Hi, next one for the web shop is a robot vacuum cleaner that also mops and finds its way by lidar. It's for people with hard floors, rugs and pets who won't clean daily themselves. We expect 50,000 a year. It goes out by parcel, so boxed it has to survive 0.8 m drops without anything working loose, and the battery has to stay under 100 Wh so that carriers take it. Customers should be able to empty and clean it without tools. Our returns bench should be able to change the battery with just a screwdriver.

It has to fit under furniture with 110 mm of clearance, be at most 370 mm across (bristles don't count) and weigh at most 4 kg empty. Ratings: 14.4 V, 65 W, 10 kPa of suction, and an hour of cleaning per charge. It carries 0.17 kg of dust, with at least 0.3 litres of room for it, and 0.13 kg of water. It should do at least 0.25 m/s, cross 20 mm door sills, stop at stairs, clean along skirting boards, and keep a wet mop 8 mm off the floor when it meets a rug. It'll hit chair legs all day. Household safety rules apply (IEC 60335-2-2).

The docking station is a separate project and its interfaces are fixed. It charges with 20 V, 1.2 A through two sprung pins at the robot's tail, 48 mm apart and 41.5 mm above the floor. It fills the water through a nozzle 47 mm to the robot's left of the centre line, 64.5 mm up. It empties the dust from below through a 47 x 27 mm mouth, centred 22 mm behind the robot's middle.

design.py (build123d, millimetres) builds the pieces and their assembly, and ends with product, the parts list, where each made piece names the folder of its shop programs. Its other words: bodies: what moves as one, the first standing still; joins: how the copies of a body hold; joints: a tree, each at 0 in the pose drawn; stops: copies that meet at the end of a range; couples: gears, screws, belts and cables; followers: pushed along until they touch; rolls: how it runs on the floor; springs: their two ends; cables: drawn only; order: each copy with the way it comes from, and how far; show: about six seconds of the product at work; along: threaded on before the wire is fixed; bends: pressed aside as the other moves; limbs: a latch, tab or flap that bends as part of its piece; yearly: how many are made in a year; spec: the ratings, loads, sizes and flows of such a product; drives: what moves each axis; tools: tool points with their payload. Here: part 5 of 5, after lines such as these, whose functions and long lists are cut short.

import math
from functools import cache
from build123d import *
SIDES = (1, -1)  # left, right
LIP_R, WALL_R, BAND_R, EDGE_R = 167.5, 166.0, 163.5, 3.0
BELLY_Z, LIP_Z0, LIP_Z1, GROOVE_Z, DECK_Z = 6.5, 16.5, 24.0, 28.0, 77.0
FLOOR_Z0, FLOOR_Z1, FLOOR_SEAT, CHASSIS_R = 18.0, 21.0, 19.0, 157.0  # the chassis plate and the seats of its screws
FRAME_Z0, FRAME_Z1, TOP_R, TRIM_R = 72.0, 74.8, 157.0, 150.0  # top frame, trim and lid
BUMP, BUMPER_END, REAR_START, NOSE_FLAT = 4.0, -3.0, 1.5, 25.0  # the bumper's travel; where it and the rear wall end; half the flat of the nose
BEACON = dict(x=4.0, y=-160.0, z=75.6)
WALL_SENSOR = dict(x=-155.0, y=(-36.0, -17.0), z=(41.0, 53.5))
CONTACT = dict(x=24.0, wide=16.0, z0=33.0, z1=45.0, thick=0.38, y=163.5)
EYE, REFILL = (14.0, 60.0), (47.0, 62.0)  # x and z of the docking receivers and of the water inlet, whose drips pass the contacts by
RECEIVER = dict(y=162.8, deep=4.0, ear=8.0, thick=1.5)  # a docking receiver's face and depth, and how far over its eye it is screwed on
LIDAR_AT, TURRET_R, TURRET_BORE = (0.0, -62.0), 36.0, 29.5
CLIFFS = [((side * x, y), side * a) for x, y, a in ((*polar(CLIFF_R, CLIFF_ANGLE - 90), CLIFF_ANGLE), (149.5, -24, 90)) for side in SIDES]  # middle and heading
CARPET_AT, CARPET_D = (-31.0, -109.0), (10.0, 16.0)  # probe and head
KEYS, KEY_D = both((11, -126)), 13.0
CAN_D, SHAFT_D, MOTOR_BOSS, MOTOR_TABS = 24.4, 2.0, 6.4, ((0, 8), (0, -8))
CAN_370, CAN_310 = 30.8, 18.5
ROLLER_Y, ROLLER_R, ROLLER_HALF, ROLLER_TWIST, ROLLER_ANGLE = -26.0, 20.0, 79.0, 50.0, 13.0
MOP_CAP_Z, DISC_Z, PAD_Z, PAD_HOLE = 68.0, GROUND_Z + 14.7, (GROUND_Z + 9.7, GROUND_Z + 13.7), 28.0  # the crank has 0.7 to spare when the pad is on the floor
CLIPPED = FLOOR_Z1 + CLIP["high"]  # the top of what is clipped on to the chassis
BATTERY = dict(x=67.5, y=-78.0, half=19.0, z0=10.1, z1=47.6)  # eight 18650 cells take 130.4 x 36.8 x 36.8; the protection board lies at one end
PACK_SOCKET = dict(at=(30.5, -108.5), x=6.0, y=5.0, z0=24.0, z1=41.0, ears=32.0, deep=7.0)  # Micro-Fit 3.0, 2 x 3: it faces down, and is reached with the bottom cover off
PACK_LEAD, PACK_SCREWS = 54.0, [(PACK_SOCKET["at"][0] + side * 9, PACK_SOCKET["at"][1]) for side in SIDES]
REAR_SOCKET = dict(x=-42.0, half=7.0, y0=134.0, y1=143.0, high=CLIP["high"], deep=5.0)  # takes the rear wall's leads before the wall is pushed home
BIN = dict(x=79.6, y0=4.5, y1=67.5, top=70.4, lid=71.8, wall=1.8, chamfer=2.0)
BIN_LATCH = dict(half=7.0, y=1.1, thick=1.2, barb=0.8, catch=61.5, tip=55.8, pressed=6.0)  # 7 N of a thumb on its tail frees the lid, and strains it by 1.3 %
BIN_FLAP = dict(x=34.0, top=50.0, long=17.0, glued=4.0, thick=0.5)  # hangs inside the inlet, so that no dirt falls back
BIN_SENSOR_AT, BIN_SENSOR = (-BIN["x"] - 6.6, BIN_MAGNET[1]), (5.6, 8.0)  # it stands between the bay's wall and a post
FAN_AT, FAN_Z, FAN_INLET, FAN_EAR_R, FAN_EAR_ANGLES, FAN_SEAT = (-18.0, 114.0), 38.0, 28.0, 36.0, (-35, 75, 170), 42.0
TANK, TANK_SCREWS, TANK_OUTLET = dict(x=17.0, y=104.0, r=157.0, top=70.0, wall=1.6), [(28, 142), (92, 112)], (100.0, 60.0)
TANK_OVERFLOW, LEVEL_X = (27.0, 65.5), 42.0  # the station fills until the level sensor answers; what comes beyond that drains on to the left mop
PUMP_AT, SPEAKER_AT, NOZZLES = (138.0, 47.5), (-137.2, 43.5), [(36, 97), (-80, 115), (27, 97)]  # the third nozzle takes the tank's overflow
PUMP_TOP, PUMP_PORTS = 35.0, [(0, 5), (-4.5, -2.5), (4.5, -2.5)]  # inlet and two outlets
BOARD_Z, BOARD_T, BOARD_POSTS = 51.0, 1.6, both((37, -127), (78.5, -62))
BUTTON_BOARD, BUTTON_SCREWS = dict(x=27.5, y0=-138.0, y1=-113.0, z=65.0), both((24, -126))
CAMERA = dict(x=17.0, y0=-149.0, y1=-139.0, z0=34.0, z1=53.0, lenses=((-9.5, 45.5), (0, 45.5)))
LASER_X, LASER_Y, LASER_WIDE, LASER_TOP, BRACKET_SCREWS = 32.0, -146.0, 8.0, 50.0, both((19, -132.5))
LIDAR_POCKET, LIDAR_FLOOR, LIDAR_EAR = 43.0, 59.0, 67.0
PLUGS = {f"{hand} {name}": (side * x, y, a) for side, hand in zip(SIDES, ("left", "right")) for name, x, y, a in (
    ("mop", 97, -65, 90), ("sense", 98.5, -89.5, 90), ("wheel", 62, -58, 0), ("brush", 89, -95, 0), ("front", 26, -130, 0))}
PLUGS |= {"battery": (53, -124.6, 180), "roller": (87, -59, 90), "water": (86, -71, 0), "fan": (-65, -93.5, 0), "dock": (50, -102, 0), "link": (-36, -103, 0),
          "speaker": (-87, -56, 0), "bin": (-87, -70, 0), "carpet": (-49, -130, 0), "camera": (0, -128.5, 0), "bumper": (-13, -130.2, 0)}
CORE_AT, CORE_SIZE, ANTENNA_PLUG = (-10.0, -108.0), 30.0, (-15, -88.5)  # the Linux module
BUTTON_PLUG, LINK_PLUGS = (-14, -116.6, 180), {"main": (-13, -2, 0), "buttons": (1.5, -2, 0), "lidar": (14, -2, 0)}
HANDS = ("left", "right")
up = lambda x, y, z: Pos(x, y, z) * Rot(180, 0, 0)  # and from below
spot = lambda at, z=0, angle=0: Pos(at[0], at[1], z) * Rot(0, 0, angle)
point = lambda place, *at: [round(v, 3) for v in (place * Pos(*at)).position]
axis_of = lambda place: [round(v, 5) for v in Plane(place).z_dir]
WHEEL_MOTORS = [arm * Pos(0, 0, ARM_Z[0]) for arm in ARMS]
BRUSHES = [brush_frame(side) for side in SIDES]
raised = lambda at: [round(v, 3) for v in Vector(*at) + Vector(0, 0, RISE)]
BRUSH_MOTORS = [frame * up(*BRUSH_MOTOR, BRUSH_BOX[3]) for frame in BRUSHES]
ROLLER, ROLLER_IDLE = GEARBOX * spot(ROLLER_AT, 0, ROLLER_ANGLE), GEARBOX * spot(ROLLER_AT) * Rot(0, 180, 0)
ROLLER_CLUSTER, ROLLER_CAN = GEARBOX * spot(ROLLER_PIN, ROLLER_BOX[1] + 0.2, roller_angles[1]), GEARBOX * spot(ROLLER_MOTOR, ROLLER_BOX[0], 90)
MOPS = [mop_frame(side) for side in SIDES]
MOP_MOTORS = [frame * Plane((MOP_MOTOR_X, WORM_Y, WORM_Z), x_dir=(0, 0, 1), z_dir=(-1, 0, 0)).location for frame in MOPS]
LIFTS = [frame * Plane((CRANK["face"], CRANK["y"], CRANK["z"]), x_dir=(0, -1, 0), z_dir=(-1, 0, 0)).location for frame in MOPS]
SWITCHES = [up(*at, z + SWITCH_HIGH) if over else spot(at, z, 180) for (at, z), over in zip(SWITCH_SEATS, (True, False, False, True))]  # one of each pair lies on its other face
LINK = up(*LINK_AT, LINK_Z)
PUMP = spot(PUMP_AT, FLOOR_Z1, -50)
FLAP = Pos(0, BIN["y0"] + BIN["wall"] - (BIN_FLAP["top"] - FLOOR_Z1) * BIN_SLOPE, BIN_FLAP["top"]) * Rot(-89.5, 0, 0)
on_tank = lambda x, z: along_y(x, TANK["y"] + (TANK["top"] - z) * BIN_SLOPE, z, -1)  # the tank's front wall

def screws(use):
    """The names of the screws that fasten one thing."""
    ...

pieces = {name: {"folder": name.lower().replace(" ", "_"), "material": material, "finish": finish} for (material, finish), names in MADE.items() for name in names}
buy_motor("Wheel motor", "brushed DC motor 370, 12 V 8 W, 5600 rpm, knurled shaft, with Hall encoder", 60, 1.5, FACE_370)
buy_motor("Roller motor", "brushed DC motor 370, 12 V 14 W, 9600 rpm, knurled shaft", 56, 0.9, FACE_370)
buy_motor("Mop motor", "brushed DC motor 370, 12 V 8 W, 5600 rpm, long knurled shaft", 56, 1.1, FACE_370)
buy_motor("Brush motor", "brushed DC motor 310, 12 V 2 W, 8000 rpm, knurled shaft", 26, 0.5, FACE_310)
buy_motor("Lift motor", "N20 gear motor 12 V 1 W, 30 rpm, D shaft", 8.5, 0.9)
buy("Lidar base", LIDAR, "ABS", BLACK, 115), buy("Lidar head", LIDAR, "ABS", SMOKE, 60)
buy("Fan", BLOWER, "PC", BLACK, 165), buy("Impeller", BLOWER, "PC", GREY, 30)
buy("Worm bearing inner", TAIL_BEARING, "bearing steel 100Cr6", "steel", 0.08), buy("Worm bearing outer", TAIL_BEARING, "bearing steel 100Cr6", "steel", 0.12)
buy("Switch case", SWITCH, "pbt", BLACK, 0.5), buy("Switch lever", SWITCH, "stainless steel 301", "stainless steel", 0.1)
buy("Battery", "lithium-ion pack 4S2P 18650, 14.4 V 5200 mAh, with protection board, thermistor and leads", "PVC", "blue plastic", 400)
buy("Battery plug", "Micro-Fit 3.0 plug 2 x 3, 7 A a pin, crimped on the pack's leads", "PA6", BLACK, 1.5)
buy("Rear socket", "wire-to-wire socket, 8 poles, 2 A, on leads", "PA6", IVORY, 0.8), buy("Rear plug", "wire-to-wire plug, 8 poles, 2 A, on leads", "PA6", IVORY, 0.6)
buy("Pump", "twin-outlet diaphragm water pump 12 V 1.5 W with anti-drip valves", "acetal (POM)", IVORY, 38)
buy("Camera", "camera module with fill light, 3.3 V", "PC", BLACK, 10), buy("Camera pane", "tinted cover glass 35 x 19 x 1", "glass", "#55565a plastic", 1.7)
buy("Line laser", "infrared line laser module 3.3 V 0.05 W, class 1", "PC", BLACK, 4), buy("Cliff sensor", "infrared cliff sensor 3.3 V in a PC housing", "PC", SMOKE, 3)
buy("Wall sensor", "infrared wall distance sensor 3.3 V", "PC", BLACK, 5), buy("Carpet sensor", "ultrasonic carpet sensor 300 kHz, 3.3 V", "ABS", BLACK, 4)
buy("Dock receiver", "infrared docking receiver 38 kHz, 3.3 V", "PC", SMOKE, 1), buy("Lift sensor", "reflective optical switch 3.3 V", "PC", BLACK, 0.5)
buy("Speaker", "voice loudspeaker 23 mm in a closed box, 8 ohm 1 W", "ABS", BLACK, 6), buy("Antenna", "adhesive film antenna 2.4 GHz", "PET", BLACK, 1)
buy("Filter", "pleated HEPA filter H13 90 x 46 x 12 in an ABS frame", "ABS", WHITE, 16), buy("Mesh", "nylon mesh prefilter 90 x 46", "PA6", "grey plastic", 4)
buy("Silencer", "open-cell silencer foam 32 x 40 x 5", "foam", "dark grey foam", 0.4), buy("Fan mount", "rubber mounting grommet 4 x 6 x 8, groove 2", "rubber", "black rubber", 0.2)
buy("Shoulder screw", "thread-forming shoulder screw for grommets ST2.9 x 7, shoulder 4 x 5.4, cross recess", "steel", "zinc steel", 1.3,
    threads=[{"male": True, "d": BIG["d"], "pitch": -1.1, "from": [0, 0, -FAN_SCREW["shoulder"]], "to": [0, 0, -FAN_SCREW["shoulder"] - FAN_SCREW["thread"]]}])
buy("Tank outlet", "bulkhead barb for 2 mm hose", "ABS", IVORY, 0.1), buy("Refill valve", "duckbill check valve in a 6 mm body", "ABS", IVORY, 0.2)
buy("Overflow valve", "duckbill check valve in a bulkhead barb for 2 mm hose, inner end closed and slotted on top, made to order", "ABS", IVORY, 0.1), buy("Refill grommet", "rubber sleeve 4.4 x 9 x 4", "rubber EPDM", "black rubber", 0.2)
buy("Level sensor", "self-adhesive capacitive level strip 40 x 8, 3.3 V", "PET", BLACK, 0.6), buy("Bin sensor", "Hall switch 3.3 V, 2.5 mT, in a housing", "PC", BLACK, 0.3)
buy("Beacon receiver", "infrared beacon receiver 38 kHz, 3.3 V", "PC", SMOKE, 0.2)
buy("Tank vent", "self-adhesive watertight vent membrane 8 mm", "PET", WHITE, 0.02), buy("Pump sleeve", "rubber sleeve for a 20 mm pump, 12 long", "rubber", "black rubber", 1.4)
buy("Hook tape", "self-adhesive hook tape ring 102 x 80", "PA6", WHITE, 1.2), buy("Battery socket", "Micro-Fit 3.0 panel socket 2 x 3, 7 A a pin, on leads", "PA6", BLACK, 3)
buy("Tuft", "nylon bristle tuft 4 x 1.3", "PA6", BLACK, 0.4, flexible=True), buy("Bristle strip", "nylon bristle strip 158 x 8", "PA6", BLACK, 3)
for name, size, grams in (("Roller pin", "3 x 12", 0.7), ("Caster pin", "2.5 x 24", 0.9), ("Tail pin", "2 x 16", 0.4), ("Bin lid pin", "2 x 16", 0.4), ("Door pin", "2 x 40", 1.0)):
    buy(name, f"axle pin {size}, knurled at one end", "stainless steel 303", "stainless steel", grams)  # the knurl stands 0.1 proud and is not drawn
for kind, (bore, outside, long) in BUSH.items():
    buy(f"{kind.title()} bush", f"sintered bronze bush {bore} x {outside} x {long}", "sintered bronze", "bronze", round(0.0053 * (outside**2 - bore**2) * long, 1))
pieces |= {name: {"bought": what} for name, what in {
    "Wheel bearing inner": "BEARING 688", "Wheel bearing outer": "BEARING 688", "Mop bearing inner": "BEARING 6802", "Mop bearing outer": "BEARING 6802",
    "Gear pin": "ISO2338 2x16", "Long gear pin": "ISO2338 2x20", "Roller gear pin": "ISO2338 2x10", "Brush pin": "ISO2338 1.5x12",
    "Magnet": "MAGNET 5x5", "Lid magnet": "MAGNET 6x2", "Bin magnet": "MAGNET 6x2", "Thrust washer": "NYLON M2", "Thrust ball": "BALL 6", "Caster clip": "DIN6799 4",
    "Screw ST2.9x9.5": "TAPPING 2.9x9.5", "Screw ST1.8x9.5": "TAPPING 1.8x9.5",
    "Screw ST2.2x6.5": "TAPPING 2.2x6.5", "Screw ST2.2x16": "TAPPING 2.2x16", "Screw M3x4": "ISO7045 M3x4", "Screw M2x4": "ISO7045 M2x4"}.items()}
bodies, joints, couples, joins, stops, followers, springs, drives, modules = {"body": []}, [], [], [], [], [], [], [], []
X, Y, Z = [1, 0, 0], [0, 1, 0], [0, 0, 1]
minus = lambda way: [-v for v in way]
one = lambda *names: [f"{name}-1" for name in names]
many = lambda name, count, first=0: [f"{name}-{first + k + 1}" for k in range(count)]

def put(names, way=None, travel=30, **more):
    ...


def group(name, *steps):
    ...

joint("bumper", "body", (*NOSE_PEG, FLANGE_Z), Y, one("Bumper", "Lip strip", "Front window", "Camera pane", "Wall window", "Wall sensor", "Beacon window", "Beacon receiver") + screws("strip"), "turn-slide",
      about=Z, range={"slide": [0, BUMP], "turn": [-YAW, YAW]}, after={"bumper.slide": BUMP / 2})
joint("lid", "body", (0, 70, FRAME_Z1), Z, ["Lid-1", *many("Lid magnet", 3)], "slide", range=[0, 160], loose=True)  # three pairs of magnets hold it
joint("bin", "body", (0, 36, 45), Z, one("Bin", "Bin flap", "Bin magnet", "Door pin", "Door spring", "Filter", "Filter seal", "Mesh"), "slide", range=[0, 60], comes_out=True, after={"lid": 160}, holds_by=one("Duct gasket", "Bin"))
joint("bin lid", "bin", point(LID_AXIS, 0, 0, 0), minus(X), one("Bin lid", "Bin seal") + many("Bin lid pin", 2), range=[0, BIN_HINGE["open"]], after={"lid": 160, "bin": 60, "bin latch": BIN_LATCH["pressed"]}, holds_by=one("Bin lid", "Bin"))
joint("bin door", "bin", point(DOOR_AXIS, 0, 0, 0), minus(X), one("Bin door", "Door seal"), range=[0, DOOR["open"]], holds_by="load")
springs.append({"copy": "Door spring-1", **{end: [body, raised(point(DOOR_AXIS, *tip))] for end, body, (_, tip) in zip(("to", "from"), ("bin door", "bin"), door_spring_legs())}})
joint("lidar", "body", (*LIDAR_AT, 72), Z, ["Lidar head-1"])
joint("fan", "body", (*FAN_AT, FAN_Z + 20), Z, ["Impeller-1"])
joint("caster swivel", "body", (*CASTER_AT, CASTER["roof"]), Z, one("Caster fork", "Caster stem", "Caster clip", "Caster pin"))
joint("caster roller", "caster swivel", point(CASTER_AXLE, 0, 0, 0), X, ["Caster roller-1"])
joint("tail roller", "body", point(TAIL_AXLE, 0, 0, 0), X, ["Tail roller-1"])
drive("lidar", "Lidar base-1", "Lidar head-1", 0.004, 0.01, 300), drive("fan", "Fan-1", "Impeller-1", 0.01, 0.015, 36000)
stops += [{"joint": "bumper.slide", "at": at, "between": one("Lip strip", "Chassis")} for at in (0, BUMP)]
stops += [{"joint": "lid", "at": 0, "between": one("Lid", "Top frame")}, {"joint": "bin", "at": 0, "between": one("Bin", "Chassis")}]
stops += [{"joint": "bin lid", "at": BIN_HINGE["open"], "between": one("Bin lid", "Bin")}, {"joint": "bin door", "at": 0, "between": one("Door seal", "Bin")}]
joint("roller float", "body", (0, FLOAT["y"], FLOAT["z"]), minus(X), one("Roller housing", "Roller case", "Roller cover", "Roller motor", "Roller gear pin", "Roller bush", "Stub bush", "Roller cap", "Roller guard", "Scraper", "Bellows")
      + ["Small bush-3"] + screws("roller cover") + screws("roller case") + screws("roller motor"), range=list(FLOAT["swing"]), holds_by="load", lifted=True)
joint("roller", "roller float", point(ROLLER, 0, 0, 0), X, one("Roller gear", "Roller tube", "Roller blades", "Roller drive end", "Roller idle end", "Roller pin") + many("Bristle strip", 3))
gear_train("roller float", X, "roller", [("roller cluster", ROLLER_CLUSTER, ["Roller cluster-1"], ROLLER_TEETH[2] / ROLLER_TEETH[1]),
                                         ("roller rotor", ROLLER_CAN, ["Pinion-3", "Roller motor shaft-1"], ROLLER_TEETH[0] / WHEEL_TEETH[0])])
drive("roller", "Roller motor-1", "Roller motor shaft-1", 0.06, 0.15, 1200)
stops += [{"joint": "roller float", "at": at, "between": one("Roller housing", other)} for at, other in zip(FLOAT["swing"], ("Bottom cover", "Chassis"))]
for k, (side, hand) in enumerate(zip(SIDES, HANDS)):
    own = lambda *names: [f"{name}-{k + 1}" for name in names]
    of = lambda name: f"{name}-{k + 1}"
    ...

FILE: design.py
JOINED = {
    "glue": [("Front window", "Bumper"), ("Camera pane", "Front window"), ("Wall window", "Bumper"), ("Wall sensor", "Wall window"), ("Beacon window", "Bumper"), ("Beacon receiver", "Bumper"), ("Turret cap", "Turret frame"), ("Antenna", "Top frame"),
             ("Roller drive end", "Roller tube"), ("Roller idle end", "Roller tube"), ("Scraper", "Roller guard"), ("Bellows", "Roller housing"), ("Bin seal", "Bin lid"), ("Filter seal", "Filter"), ("Duct gasket", "Duct"), ("Fan seal", "Duct"),
             ("Silencer", "Chassis"), ("Tank outlet", "Tank"), ("Refill valve", "Tank"), ("Tank vent", "Tank lid"), ("Battery pad", "Bottom cover"),
             ("Bin magnet", "Bin"), ("Overflow valve", "Tank"), ("Level sensor", "Tank"), ("Door seal", "Bin door"), ("Bin flap", "Bin")],  # the flap along its top edge only
    "press": [("Caster stem", "Caster fork"), ("Caster pin", "Caster fork"), ("Tail pin", "Tail bracket"), ("Roller gear pin", "Roller case"), ("Roller blades", "Roller tube"), ("Roller pin", "Roller idle end"),
              ("Roller bush", "Roller case"), ("Stub bush", "Roller cover"), ("Pump", "Pump sleeve"), ("Pump sleeve", "Chassis"),
              ("Door pin", "Bin"), ("Refill grommet", "Rear wall"), ("Battery plug", "Battery socket"), ("Rear plug", "Rear socket")],
    "snap": [("Front trim", "Top frame"), ("Roller guard", "Roller housing"), ("Camera", "Camera bracket"), *[(name, "Chassis") for name in ("Speaker", "Carpet sensor", "Bin sensor", "Rear socket")]],
    "weld": [("Tank lid", "Tank")],  # by ultrasound; the energy director melts away and is not drawn
}
joins += [[*one(a, b), how] for how, pairs in JOINED.items() for a, b in pairs] + [["Pinion-3", "Roller motor shaft-1", "press"], ["Small bush-3", "Roller cap-1", "press"]]
joins += [[copy, f"{base}-1", how] for names, base, how in (
    (many("Bristle strip", 3), "Roller blades", "press"), (many("Bin lid pin", 2), "Bin lid", "press"), (many("Lid magnet", 3), "Lid", "glue"), (many("Lid magnet", 3, 3), "Top frame", "glue"), (many("Cliff sensor", 4), "Chassis", "snap"),
    (many("Cliff window", 2), "Bottom cover", "glue"), (many("Line laser", 2), "Camera bracket", "snap"), (many("Charging contact", 2), "Rear wall", "stake")) for copy in names]

DOWN, FRONT, RIGHT = minus(Z), minus(Y), minus(X)
group("roller cover", put("Roller cover-1"), put("Stub bush-1", RIGHT))
group("roller drive", put("Roller case-1"), put("Roller bush-1", X), put(one("Roller motor", "Roller motor shaft"), RIGHT), put(screws("roller motor"), X), put("Roller gear pin-1", X), put("Roller gear-1", X), put("Roller cluster-1", X),
      put("Pinion-3", X), put("@roller cover", X), put(screws("roller cover"), X))
group("roller unit", put("Roller housing-1"), put("@roller drive", X, 50), put(screws("roller case"), X))
group("roller cap", put("Roller cap-1"), put("Small bush-3", X))
group("roller", put("Roller tube-1"), put("Roller blades-1", X, 170), *[put(strip, X, 170, lead=2 * ROLLER_HALF * 360 / ROLLER_TWIST, at=raised(point(ROLLER, 0, 0, 0))) for strip in many("Bristle strip", 3)],
      put("Roller drive end-1", X), put("Roller idle end-1", RIGHT), put("Roller pin-1", RIGHT), put("@roller cap", RIGHT))
group("guard", put("Roller guard-1"), put("Scraper-1", DOWN))
group("caster", put("Caster fork-1"), put("Caster stem-1", DOWN, 45), put("Caster roller-1", DOWN), put("Caster pin-1", X, 40))
group("tail", put("Tail bracket-1"), put("Tail roller-1", DOWN), put("Tail pin-1", X))
group("duct", put("Duct-1"), put("Duct gasket-1", FRONT), put("Fan seal-1", Z))
group("fan", put(one("Fan", "Impeller")), put(many("Fan mount", 3), DOWN))
group("tank", put("Tank-1"), put(one("Tank outlet", "Overflow valve", "Level sensor"), FRONT), put("Refill valve-1", Y), put("Tank lid-1", Z), put("Tank vent-1", Z))
group("pump", put("Pump-1"), put("Pump sleeve-1", DOWN))
group("lid", put("Lid-1"), put(many("Lid magnet", 3), DOWN))
group("turret", put("Turret frame-1"), put("Turret cap-1", Z))
group("camera", put("Camera bracket-1"), put("Camera-1", Z), put(many("Line laser", 2), Z))
group("top frame", put("Top frame-1"), put(one("Button board", "Link board", "Antenna"), DOWN), put(screws("buttons") + screws("link"), DOWN), put(many("Lid magnet", 3, 3), Z),
      put(one("Lidar base", "Lidar head"), Z), put(screws("lidar"), Z))  # lidar and keys are plugged to the link board here, on the bench
group("rear wall", put("Rear wall-1"), put(many("Charging contact", 2), Y), put(many("Dock receiver", 2) + ["Refill grommet-1"], FRONT), put(screws("receivers"), FRONT))
group("bumper", put("Bumper-1"), put("Front window-1", Y), put("Camera pane-1", FRONT), put("Wall window-1", X), put("Wall sensor-1", X), put("Beacon window-1", Z), put("Beacon receiver-1", Y))
group("bottom cover", put("Bottom cover-1"), put("Battery pad-1", Z), put(many("Cliff window", 2), Z))
group("filter", put("Filter-1"), put("Filter seal-1", Y))
group("bin lid", put("Bin lid-1"), put("Bin seal-1", DOWN))
group("bin door", put("Bin door-1"), put("Door seal-1", Z))
group("bin", put("Bin-1"), put("Bin magnet-1", DOWN), put("Bin flap-1", Y, 20), put("@bin door", DOWN), put("Door spring-1", DOWN), put("Door pin-1", X, 45), put("@filter", Z, 60), put("Mesh-1", Z, 60), put("@bin lid", Z),
      put("Bin lid pin-1", X), put("Bin lid pin-2", RIGHT))
switch = lambda n: [f"Switch case-{n}", f"Switch lever-{n}"]
order = [*modules, put("Chassis-1"), put(many("Cliff sensor", 4) + one("Carpet sensor", "Speaker", "Silencer", "Duct mat", "Battery socket", "Rear socket", "Bin sensor"), Z, 60), put(screws("battery socket"), Z), put("@pump", Z, 60),
         put(switch(1), Z), put(switch(2), Z), put(screws("switches")[:2], Z), put("@caster", DOWN, 45), put("Caster clip-1", X, 8),
         put("@roller unit", DOWN, 80), put("Bellows-1", Z, 60), *[put(f"@{hand} wheel arm", Z, 80) for hand in HANDS], put(one("Left wheel housing", "Right wheel housing"), Z), put(screws("housings"), Z),
         put(switch(3), Z), put(switch(4), Z), put(screws("switches")[2:], Z), put(many("Wheel spring", 2), Z), *[put(f"@{hand} brush drive", Z, 60) for hand in HANDS], put(screws("brush units"), Z),
         *[put(f"@{hand} mop drive", Z, 60) for hand in HANDS], put(screws("mop units"), DOWN), put("@duct", Z, 60), put("@tank", Z, 60), put(screws("duct") + screws("tank"), DOWN), put("@fan", Z, 60), put(screws("fan"), Z),
         put("@camera", Z, 40), put(screws("bracket"), Z), put("Main board-1", Z), put(screws("board"), Z), put(many("Bumper spring", 2), Z),
         put("@top frame", Z), put(screws("frame"), Z), put("@turret", Z), put(screws("turret"), Z),
         put("Keypad-1", Z), put("Front trim-1", Z), put("@bin", Z, 60), put("@lid", Z), put("Rear plug-1", Y), put("@rear wall", Y, 60), put(screws("rear wall"), DOWN), put("@bumper", FRONT, 60), put("Lip strip-1", DOWN), put(screws("strip"), DOWN),
         put("@tail", DOWN), put(screws("tail"), DOWN), put("Battery-1", DOWN, 45), put("Battery plug-1", DOWN), put("@bottom cover", DOWN), put(screws("belly"), DOWN), put("@roller", path=[[-4.7, 0, 0], [0, 0, -50]]), put("@guard", DOWN),
         *[step for k, hand in enumerate(HANDS) for step in (put(f"@{hand} brush", minus(axis_of(BRUSHES[k]))), put(screws(f"{hand} brush"), minus(axis_of(BRUSHES[k]))), put(f"@{hand} mop disc", DOWN))]]

# Supply rails
#   pack     14.4 V (12 to 16.8); 8.5 A with every motor at its rating, 13 A for a moment with all at their limits. Two 7 A pins and two 0.8 mm2 cores a pole, 12 A fuse,
#            then a P-FET that the first key turns on and the controller holds on: switched off, the robot draws microamperes
#   dock     20 V, 1.2 A, from the two charging contacts to the charger MAX1873, which the controller turns on and off by the pack's thermistor, current and time
#   5 V      2 A, AP63205 from the switched pack: Linux module 0.8 A, lidar 0.4 A, sound amplifier 0.3 A
#   3.3 V    0.5 A, AP63203 from the switched pack or the dock: controller, camera, lasers, encoders and sensors
# Drivers and inputs, each reached by the lead of its name
#   wheel, mop and roller motors    a DRV8870 each, limited to 0.85, 1.2 and 2 A, on JST PH (2 A); the wheel leads also carry the Hall encoders
#   brush and lift motors           a DRV8870 each, limited to 0.6 and 0.5 A; lift sensors to the controller
#                                   the controller reads the shunts of wheels, mops, roller and brushes, and stops a motor that stays at its limit
#   pump                            an AO3400A and a flyback diode, 0.15 A, on JST GH (1 A)
#   fan                             its own driver: two pins a pole, PWM and tachometer, on the only eight-way JST PH
#                                   the controller slows it to hold the robot at 65 W; for its full 45 W it stops the mops and slows the roller instead
#   lidar and keys                  through the link board to the Linux module, which also has camera, lasers, speaker and antenna
#   bumper and drop switches, cliff, wall, carpet, bin and level sensors, beacon and dock receivers: inputs of the controller.
#   There are no brakes and no stop button. Each lead but the pack's holds all the cores of its plug, supply and return; the pack's thermistor has a core of its own, and returns by the minus pole.
#   The link and antenna leads have a loop, and are plugged with the top frame held up; the bumper's and the rear wall's are plugged at the open rim.
SOCKET_HEIGHTS = dict.fromkeys(("wheel", "mop", "roller", "fan"), 6.6)  # the others are 4.2
ORIGIN = Location()


def socket(name, along=0):
    """The mouth of a socket on the main board."""
    x, y, heading = PLUGS[name]
    return spot((x, y), BOARD_Z + BOARD_T + SOCKET_HEIGHTS.get(name.split()[-1], 4.2), heading) * Pos(along, 0)


def side_entry(name, along, reach, high):
    """The mouth of a socket that faces the nose."""
    x, y, _ = PLUGS[name]
    return facing(ORIGIN, (x - along, y - reach, BOARD_Z + BOARD_T + high), FRONT)


def facing(place, at, way):
    """A terminal: its z points the way its lead leaves."""
    return place * Plane(at, z_dir=way).location


def tabs(place, long, way=(0, 0, -1)):
    return [facing(place, (*s, -long - 3), way) for s in MOTOR_TABS]


link_socket = lambda name: LINK * spot(LINK_PLUGS[name], BOARD_T + 4.2)
LEADS = {  # diameter, start, body at the end, terminals
    **{f"battery {pole}": (2.8, side_entry("battery", 3 - 3 * way, 9, 3.7), "body", [spot(PACK_SOCKET["at"], PACK_SOCKET["z1"]) * Pos(3 * way, 0)]) for pole, way in (("plus", -1), ("minus", 1))},
    **{f"pack {pole}": (2.8, up(*PACK_SOCKET["at"], FLOOR_Z0 - 1) * Pos(3 * way, 0), "body", [facing(ORIGIN, (PACK_LEAD - 2 * way, BATTERY["y"] - BATTERY["half"], 14), FRONT)]) for pole, way in (("plus", -1), ("minus", 1))},
    "battery thermistor": (1.2, side_entry("battery", 3, 9, 3.7), "body", [spot(PACK_SOCKET["at"], PACK_SOCKET["z1"])]),
    "pack thermistor": (1.2, up(*PACK_SOCKET["at"], FLOOR_Z0 - 1), "body", [facing(ORIGIN, (PACK_LEAD, BATTERY["y"] - BATTERY["half"], 16), FRONT)]),
    "dock": (3.0, socket("dock"), "body", [facing(ORIGIN, (REAR_SOCKET["x"], REAR_SOCKET["y0"], FLOOR_Z1 + 5), FRONT)]),
    "roller": (2.0, socket("roller"), "roller float", tabs(ROLLER_CAN, CAN_370)),
    "fan": (3.0, socket("fan"), "body", [facing(spot(FAN_AT), (-21, 0, FAN_Z + 26), RIGHT)]),
    "pump": (1.8, socket("water", -2), "body", [facing(PUMP, (-12.5, y, 16), RIGHT) for y in (-3, 3)]),
    "speaker": (1.6, socket("speaker"), "body", [spot(SPEAKER_AT, CLIPPED) * Pos(8, y) for y in (-3, 3)]),
    "carpet": (1.6, socket("carpet"), "body", [spot(CARPET_AT, CLIPPED)]),
    "level": (1.6, socket("water", 1.5), "body", [on_tank(LEVEL_X, 66) * Pos(0, 0, 1.2)]),
    "bin": (1.6, socket("bin"), "body", [spot(BIN_SENSOR_AT, CLIPPED)]),
    "wall": (1.6, side_entry("bumper", 1, 2.6, 2.2), "bumper", [spot((WALL_SENSOR["x"] - 3, -22), WALL_SENSOR["z"][1])]),
    "beacon": (1.4, side_entry("bumper", -1, 2.6, 2.2), "bumper", [facing(ORIGIN, (0, BEACON["y"] - 1.4, 70), Y)]),
    "link": (2.6, socket("link"), "body", [link_socket("main")]),
    "lidar": (1.8, link_socket("lidar"), "body", [facing(spot(LIDAR_AT, 0, 160), (30, 0, LIDAR_FLOOR + 3), X)]),
    "buttons": (1.8, link_socket("buttons"), "body", [facing(spot(BUTTON_PLUG), (0, 2.6, BUTTON_BOARD["z"] + 3.6), Y)]),
    "antenna": (1.1, facing(spot(ANTENNA_PLUG), (1.6, 0, BOARD_Z + BOARD_T + 1.9), X), "body", [facing(ORIGIN, (75, -102, FRAME_Z0 - 0.7), RIGHT)]),
    "inlet hose": (3.6, on_tank(*TANK_OUTLET) * Pos(0, 0, 6), "body", [PUMP * spot(PUMP_PORTS[0], PUMP_TOP)]),
    "overflow hose": (3.6, on_tank(*TANK_OVERFLOW) * Pos(0, 0, 6), "body", [spot(NOZZLES[2], FLOOR_Z1 + 7)]),
}
for k, (side, hand) in enumerate(zip(SIDES, HANDS)):
    pins = lambda place, way: [facing(ORIGIN, point(place, x, -4.6, 2.9), way) for x in (-5.08, 0)]
    rear_plug = lambda x, z: facing(ORIGIN, (REAR_SOCKET["x"] + x, REAR_SOCKET["y1"] + 5, FLOOR_Z1 + z), Y)
    LEADS |= {
        f"{hand} wheel": (2.8, socket(f"{hand} wheel"), f"{hand} wheel arm", [facing(WHEEL_MOTORS[k], (7, side * 4, -CAN_370 - 1), DOWN)]),
        f"{hand} brush": (1.8, socket(f"{hand} brush"), "body", tabs(BRUSH_MOTORS[k], CAN_310, RIGHT)),
        f"{hand} mop": (2.0, socket(f"{hand} mop", -5), "body", tabs(MOP_MOTORS[k], CAN_370)),
        f"{hand} lift": (1.6, socket(f"{hand} mop", -1), "body", [facing(LIFTS[k], (x, 0, -27), DOWN) for x in (-3, 3)]),
        f"{hand} lift sensor": (1.6, socket(f"{hand} mop", 4), "body", [facing(MOPS[k], (10, -7, MOP_CAP_Z - 1.4), FRONT)]),
        f"{hand} bumper switch": (1.6, socket(f"{hand} sense", -3), "body", pins(SWITCHES[k], Z)),
        f"{hand} drop switch": (1.6, socket(f"{hand} sense", -0.6), "body", pins(SWITCHES[k + 2], Y)),
        f"{hand} cliff": (1.6, socket(f"{hand} front", 2), "body", [spot(CLIFFS[k][0], CLIPPED)]),
        f"{hand} side cliff": (1.6, socket(f"{hand} sense", 2.5), "body", [spot(CLIFFS[k + 2][0], CLIPPED)]),
        f"{hand} laser": (1.6, socket(f"{hand} front", -2), "body", [Pos(side * LASER_X, LASER_Y + 3.5, LASER_TOP)]),
        f"{hand} contact": (1.4, rear_plug(4.5 - 6 * k, 4), "body", [facing(ORIGIN, (side * CONTACT["x"], CONTACT["y"] - 4.4, CONTACT["z0"] - 1), (-1, -0.5, 0))]),
        f"{hand} dock receiver": (1.5, rear_plug(1.5 - 6 * k, 4), "body", [facing(ORIGIN, (side * EYE[0] - 4, RECEIVER["y"] - 3, EYE[1] - 3), (-1, -0.4, -0.4))]),
        f"{hand} hose": (3.6, PUMP * spot(PUMP_PORTS[k + 1], PUMP_TOP), "body", [spot(NOZZLES[k], FLOOR_Z1 + 7)]),
    }
ROUTES = {  # the way of each lead between its ends
    "battery plus": [(50, -144, 50), (56, -141, 37), (54, -129, 33), (37, -115, 49), (30, -110, 47)],
    "battery minus": [(55, -141, 53), (60, -143, 45), (62, -136, 37), (57, -128, 35), (42, -116, 49), (36, -110, 47)],
    "pack plus": [(32, -110, 12), (48, -110, 13)],
    "pack minus": [(38, -108, 12), (49, -104, 13)],
    "battery thermistor": [(47, -138, 50), (45, -125, 47), (37, -118, 47)],
    "pack thermistor": [(36, -105, 11), (50, -102, 16)],
    "dock": [(51, -98, 64), (53, -85, 66), (28, -13, 62), (-79, 0, 50), (-85, 8, 49), (-85, 61, 44), (-80, 72, 49), (-61, 72.5, 50), (-48, 78, 45), (-44, 91, 37), (-49, 116, 32), (-45, 126, 27)],
    "roller": [(47, -44, 63), (39, -33, 58)],
    "fan": [(-67, -90, 66), (-67, -76, 70), (-78, -40, 60), (-85, 51, 57), (-81, 70, 55), (-61, 72.5, 57), (-47, 79, 61), (-44, 89, 60), (-47, 109, 62)],
    "pump": [(126, -37, 65), (133, 35, 58), (122, 73, 53)],
    "speaker": [(-90, -32, 70), (-99, 46, 42), (-115, 54, 46)],
    "carpet": [(-48, -139, 65), (-44, -146, 55), (-41, -117, 43)],
    "level": [(100, -27, 70), (87, 38, 65), (83, 65, 62), (78, 71, 62), (61, 72.5, 59), (48, 78, 61)],
    "bin": [(-91, -24, 55), (-87, 36, 51)],
    "wall": [(-41, -145, 63), (-65, -142, 61), (-92, -129, 63), (-137, -81, 60), (-154, -40, 63), (-157, -28, 62)],
    "beacon": [(-10, -142, 59), (-2, -151, 69)],
    "link": [(-42, -100, 67), (-56, -87, 64), (-53, -45, 60), (-32, -13, 58), (-52, -4, 58), (-78, -24, 50)],
    "lidar": [(-47, -40, 47), (-41, -46, 49), (-36, -49, 60), (-33, -50, 62)],
    "buttons": [(-49, -56, 54), (-41, -93, 64)],
    "antenna": [(45, -80, 57), (65, -54, 66), (69, -86, 65)],
    "inlet hose": [(97, 81, 65), (103, 67, 65), (133, 58, 69), (140, 53, 64)],
    "overflow hose": [(26, 88, 61), (26, 85, 52)],
    "left wheel": [(65, -55, 68), (71, -49, 70), (77, -44, 64), (81, -47, 43)],
    "left brush": [(99, -99, 69), (99, -110, 68)],
    "left mop": [(126, -37, 68), (131, 31, 59), (122, 71, 63), (134, 80, 42)],
    "left lift": [(128, -37, 64), (129, 52, 54)],
    "left lift sensor": [(100, -26, 68), (93, 32, 68), (86, 45, 69), (84, 65, 67)],
    "left bumper switch": [(113, -93, 66)],
    "left drop switch": [(127, -45, 69), (133, -22, 67)],
    "left cliff": [(42, -135, 65)],
    "left side cliff": [(118, -64, 67), (146, -33, 56)],
    "left laser": [(27, -133, 63), (31, -139, 62)],
    "left contact": [(-19, 156, 37), (16, 157, 39)],
    "left dock receiver": [(-20, 157, 43), (3, 158, 59)],
    "left hose": [(128, 50, 66), (111, 53, 69), (91, 62, 57), (75, 73, 52), (61, 72.5, 51), (51, 76, 49)],
    "right wheel": [(-64, -54, 68), (-69, -46, 69), (-74, -41, 62), (-79, -46, 44)],
    "right brush": [(-98, -99, 69), (-98, -110, 68)],
    "right mop": [(-97, -65, 67), (-98, -34, 61), (-101, 50, 51), (-121, 79, 56), (-134, 80, 42)],
    "right lift": [(-93, -14, 56), (-99, 46, 49), (-122, 69, 52)],
    "right lift sensor": [(-94, -56, 67), (-92, -36, 62), (-86, 52, 62), (-96, 98, 65)],
    "right bumper switch": [(-120, -89, 63)],
    "right drop switch": [(-123, -46, 69), (-132, -22, 64)],
    "right cliff": [(-42, -134, 64)],
    "right side cliff": [(-118, -64, 67), (-146, -33, 56)],
    "right laser": [(-30, -134, 63), (-33, -141, 61)],
    "right contact": [(-41, 153, 26), (-31, 154, 33)],
    "right dock receiver": [(-44, 153, 26), (-10, 151, 55)],
    "right hose": [(137, 47, 65), (129, 54, 69), (96, 62, 65), (77, 73, 58), (61, 72.5, 55), (48, 77, 55), (34, 86, 64), (-25, 86, 64), (-56, 103, 60)],
}
FORK = 7.0  # where a twin lead parts for its two terminals


def run(d, finish, *stops):
    """A cable through (body, point, direction) stops; where the direction is None, it follows the neighbours."""
    way = lambda k: Vector(stops[k][2]) if stops[k][2] else (Vector(stops[k + 1][1]) - Vector(stops[k][1])).normalized() + (Vector(stops[k][1]) - Vector(stops[k - 1][1])).normalized()
    return {"d": d, "finish": finish, "through": [[body, [round(v, 1) for v in raised(at)], [round(v, 2) for v in way(k).normalized()]] for k, (body, at, _) in enumerate(stops)]}


cables = [run(0.3, "white plastic", ("body", (0, PLUGS["camera"][1] - 4, BOARD_Z + 2.6), FRONT), ("body", (0, -137, 58), Z), ("body", (0, -140.5, 63), FRONT),
              ("body", (0, CAMERA["y1"] - 5, CAMERA["z1"]), DOWN))]  # the camera's flat cable has a loop, so that it can be plugged
cables.append(run(3.6, "clear", ("body", (TANK_OUTLET[0], TANK["y"] + 6, TANK_OUTLET[1]), (-0.2, 1, 0)), ("body", (86, 121, 55), None), ("body", (68, 124, 25), DOWN)))  # the dip hose in the tank
for name, (d, start, body, ends) in LEADS.items():
    inward = minus(axis_of(ends[0]))
    fork = sum((end.position for end in ends), Vector()) / len(ends) - Vector(inward) * FORK * (len(ends) - 1)
    finish = "clear" if "hose" in name else "red rubber" if name.endswith(("plus", "left contact")) else "black rubber"
    cables.append(run(d, finish, ("body", start.position, axis_of(start)), *[("body", at, None) for at in ROUTES[name]], (body, fork, inward)))
    cables += [run(1.0, f"{colour} rubber", (body, fork, inward), (body, end.position, inward)) for end, colour in zip(ends, ("red", "black")) if len(ends) > 1]


def at_work(seconds, **more):
    turns = {"left brush": -360, "right brush": 360, "roller": 720, "left mop": 240, "right mop": -240, "lidar": 480, "fan": 1440}
    return {name: rate * seconds for name, rate in turns.items()} | more


cranks = lambda angle: {f"{hand} lift crank": angle for hand in HANDS}
product = {
    "name": "Robot vacuum cleaner and mop with lidar",
    "yearly": 50000,
    "pieces": pieces, "bodies": bodies, "joins": joins, "joints": joints, "stops": stops, "couples": couples, "followers": followers, "springs": springs, "drives": drives, "cables": cables, "order": order,
    "limbs": [*[{"name": f"{hand} key", "of": "Keypad-1", "box": [[x - 7, y - 7, BUTTON_BOARD["z"]], [x + 7, y + 7, DECK_Z + 1]], "at": raised((x, y + 7, FRAME_Z1 - 0.6)), "axis": X, "range": [0, 4]} for hand, (x, y) in zip(HANDS, KEYS)],
              {"name": "bin latch", "of": "Bin lid-1", "box": [[-BIN_LATCH["half"] - 0.5, 0, BIN_LATCH["tip"] - 1], [BIN_LATCH["half"] + 0.5, 3, BIN["lid"] - 0.1]],
               "at": raised((0, BIN_LATCH["y"] + BIN_LATCH["thick"] / 2, BIN["lid"] - 0.1)), "axis": X, "range": [0, BIN_LATCH["pressed"]]},
              {"name": "inlet flap", "of": "Bin flap-1", "box": [[-BIN_FLAP["x"] - 1, BIN_FLAP["glued"], -1], [BIN_FLAP["x"] + 1, BIN_FLAP["long"] + 1, 2]], "at": raised(point(FLAP, 0, BIN_FLAP["glued"], BIN_FLAP["thick"] / 2)), "axis": X, "range": [0, 60]}],
    "rolls": {"along": FRONT, "wheels": [["left wheel", "Tyre-1"], ["right wheel", "Tyre-2"], ["caster roller", "Caster roller-1"]]},
    "bends": [one("Bellows", "Bin")],  # the bellows is drawn at its free length
    "tools": [{"on": "Bin-1", "at": raised((0, 28, 40)), "payload_kg": 0.17}, {"on": "Tank-1", "at": raised((55, 124, 45)), "payload_kg": 0.13}],  # dust, and water
    "show": [{"move": at_work(1, **cranks(150), **{"caster swivel": 180}), "seconds": 1, "steady": True}, {"move": at_work(3.5, roll=350), "seconds": 2.5, "steady": True},
             {"move": at_work(3.9, roll=354, **{"bumper.slide": BUMP}), "seconds": 0.4, "steady": True},
             {"move": at_work(5.4, roll=150, **cranks(0), **{"bumper.slide": 0, "caster swivel": 360}), "seconds": 1.5, "steady": True}, {"move": {"lid": 80}, "seconds": 0.8}, {"move": {"lid": 0}, "seconds": 0.6}],
    "spec": {"size": [None, 2 * LIP_R, None], "grams": 3600, "volts": 14.4, "watts": 65,
             "flows": [{"of": "air", "bar": 0.1, "in": raised((0, -12, 40)), "out": raised((-61, 153.5, 46)), "open": {"inlet flap": 60}}]},
}
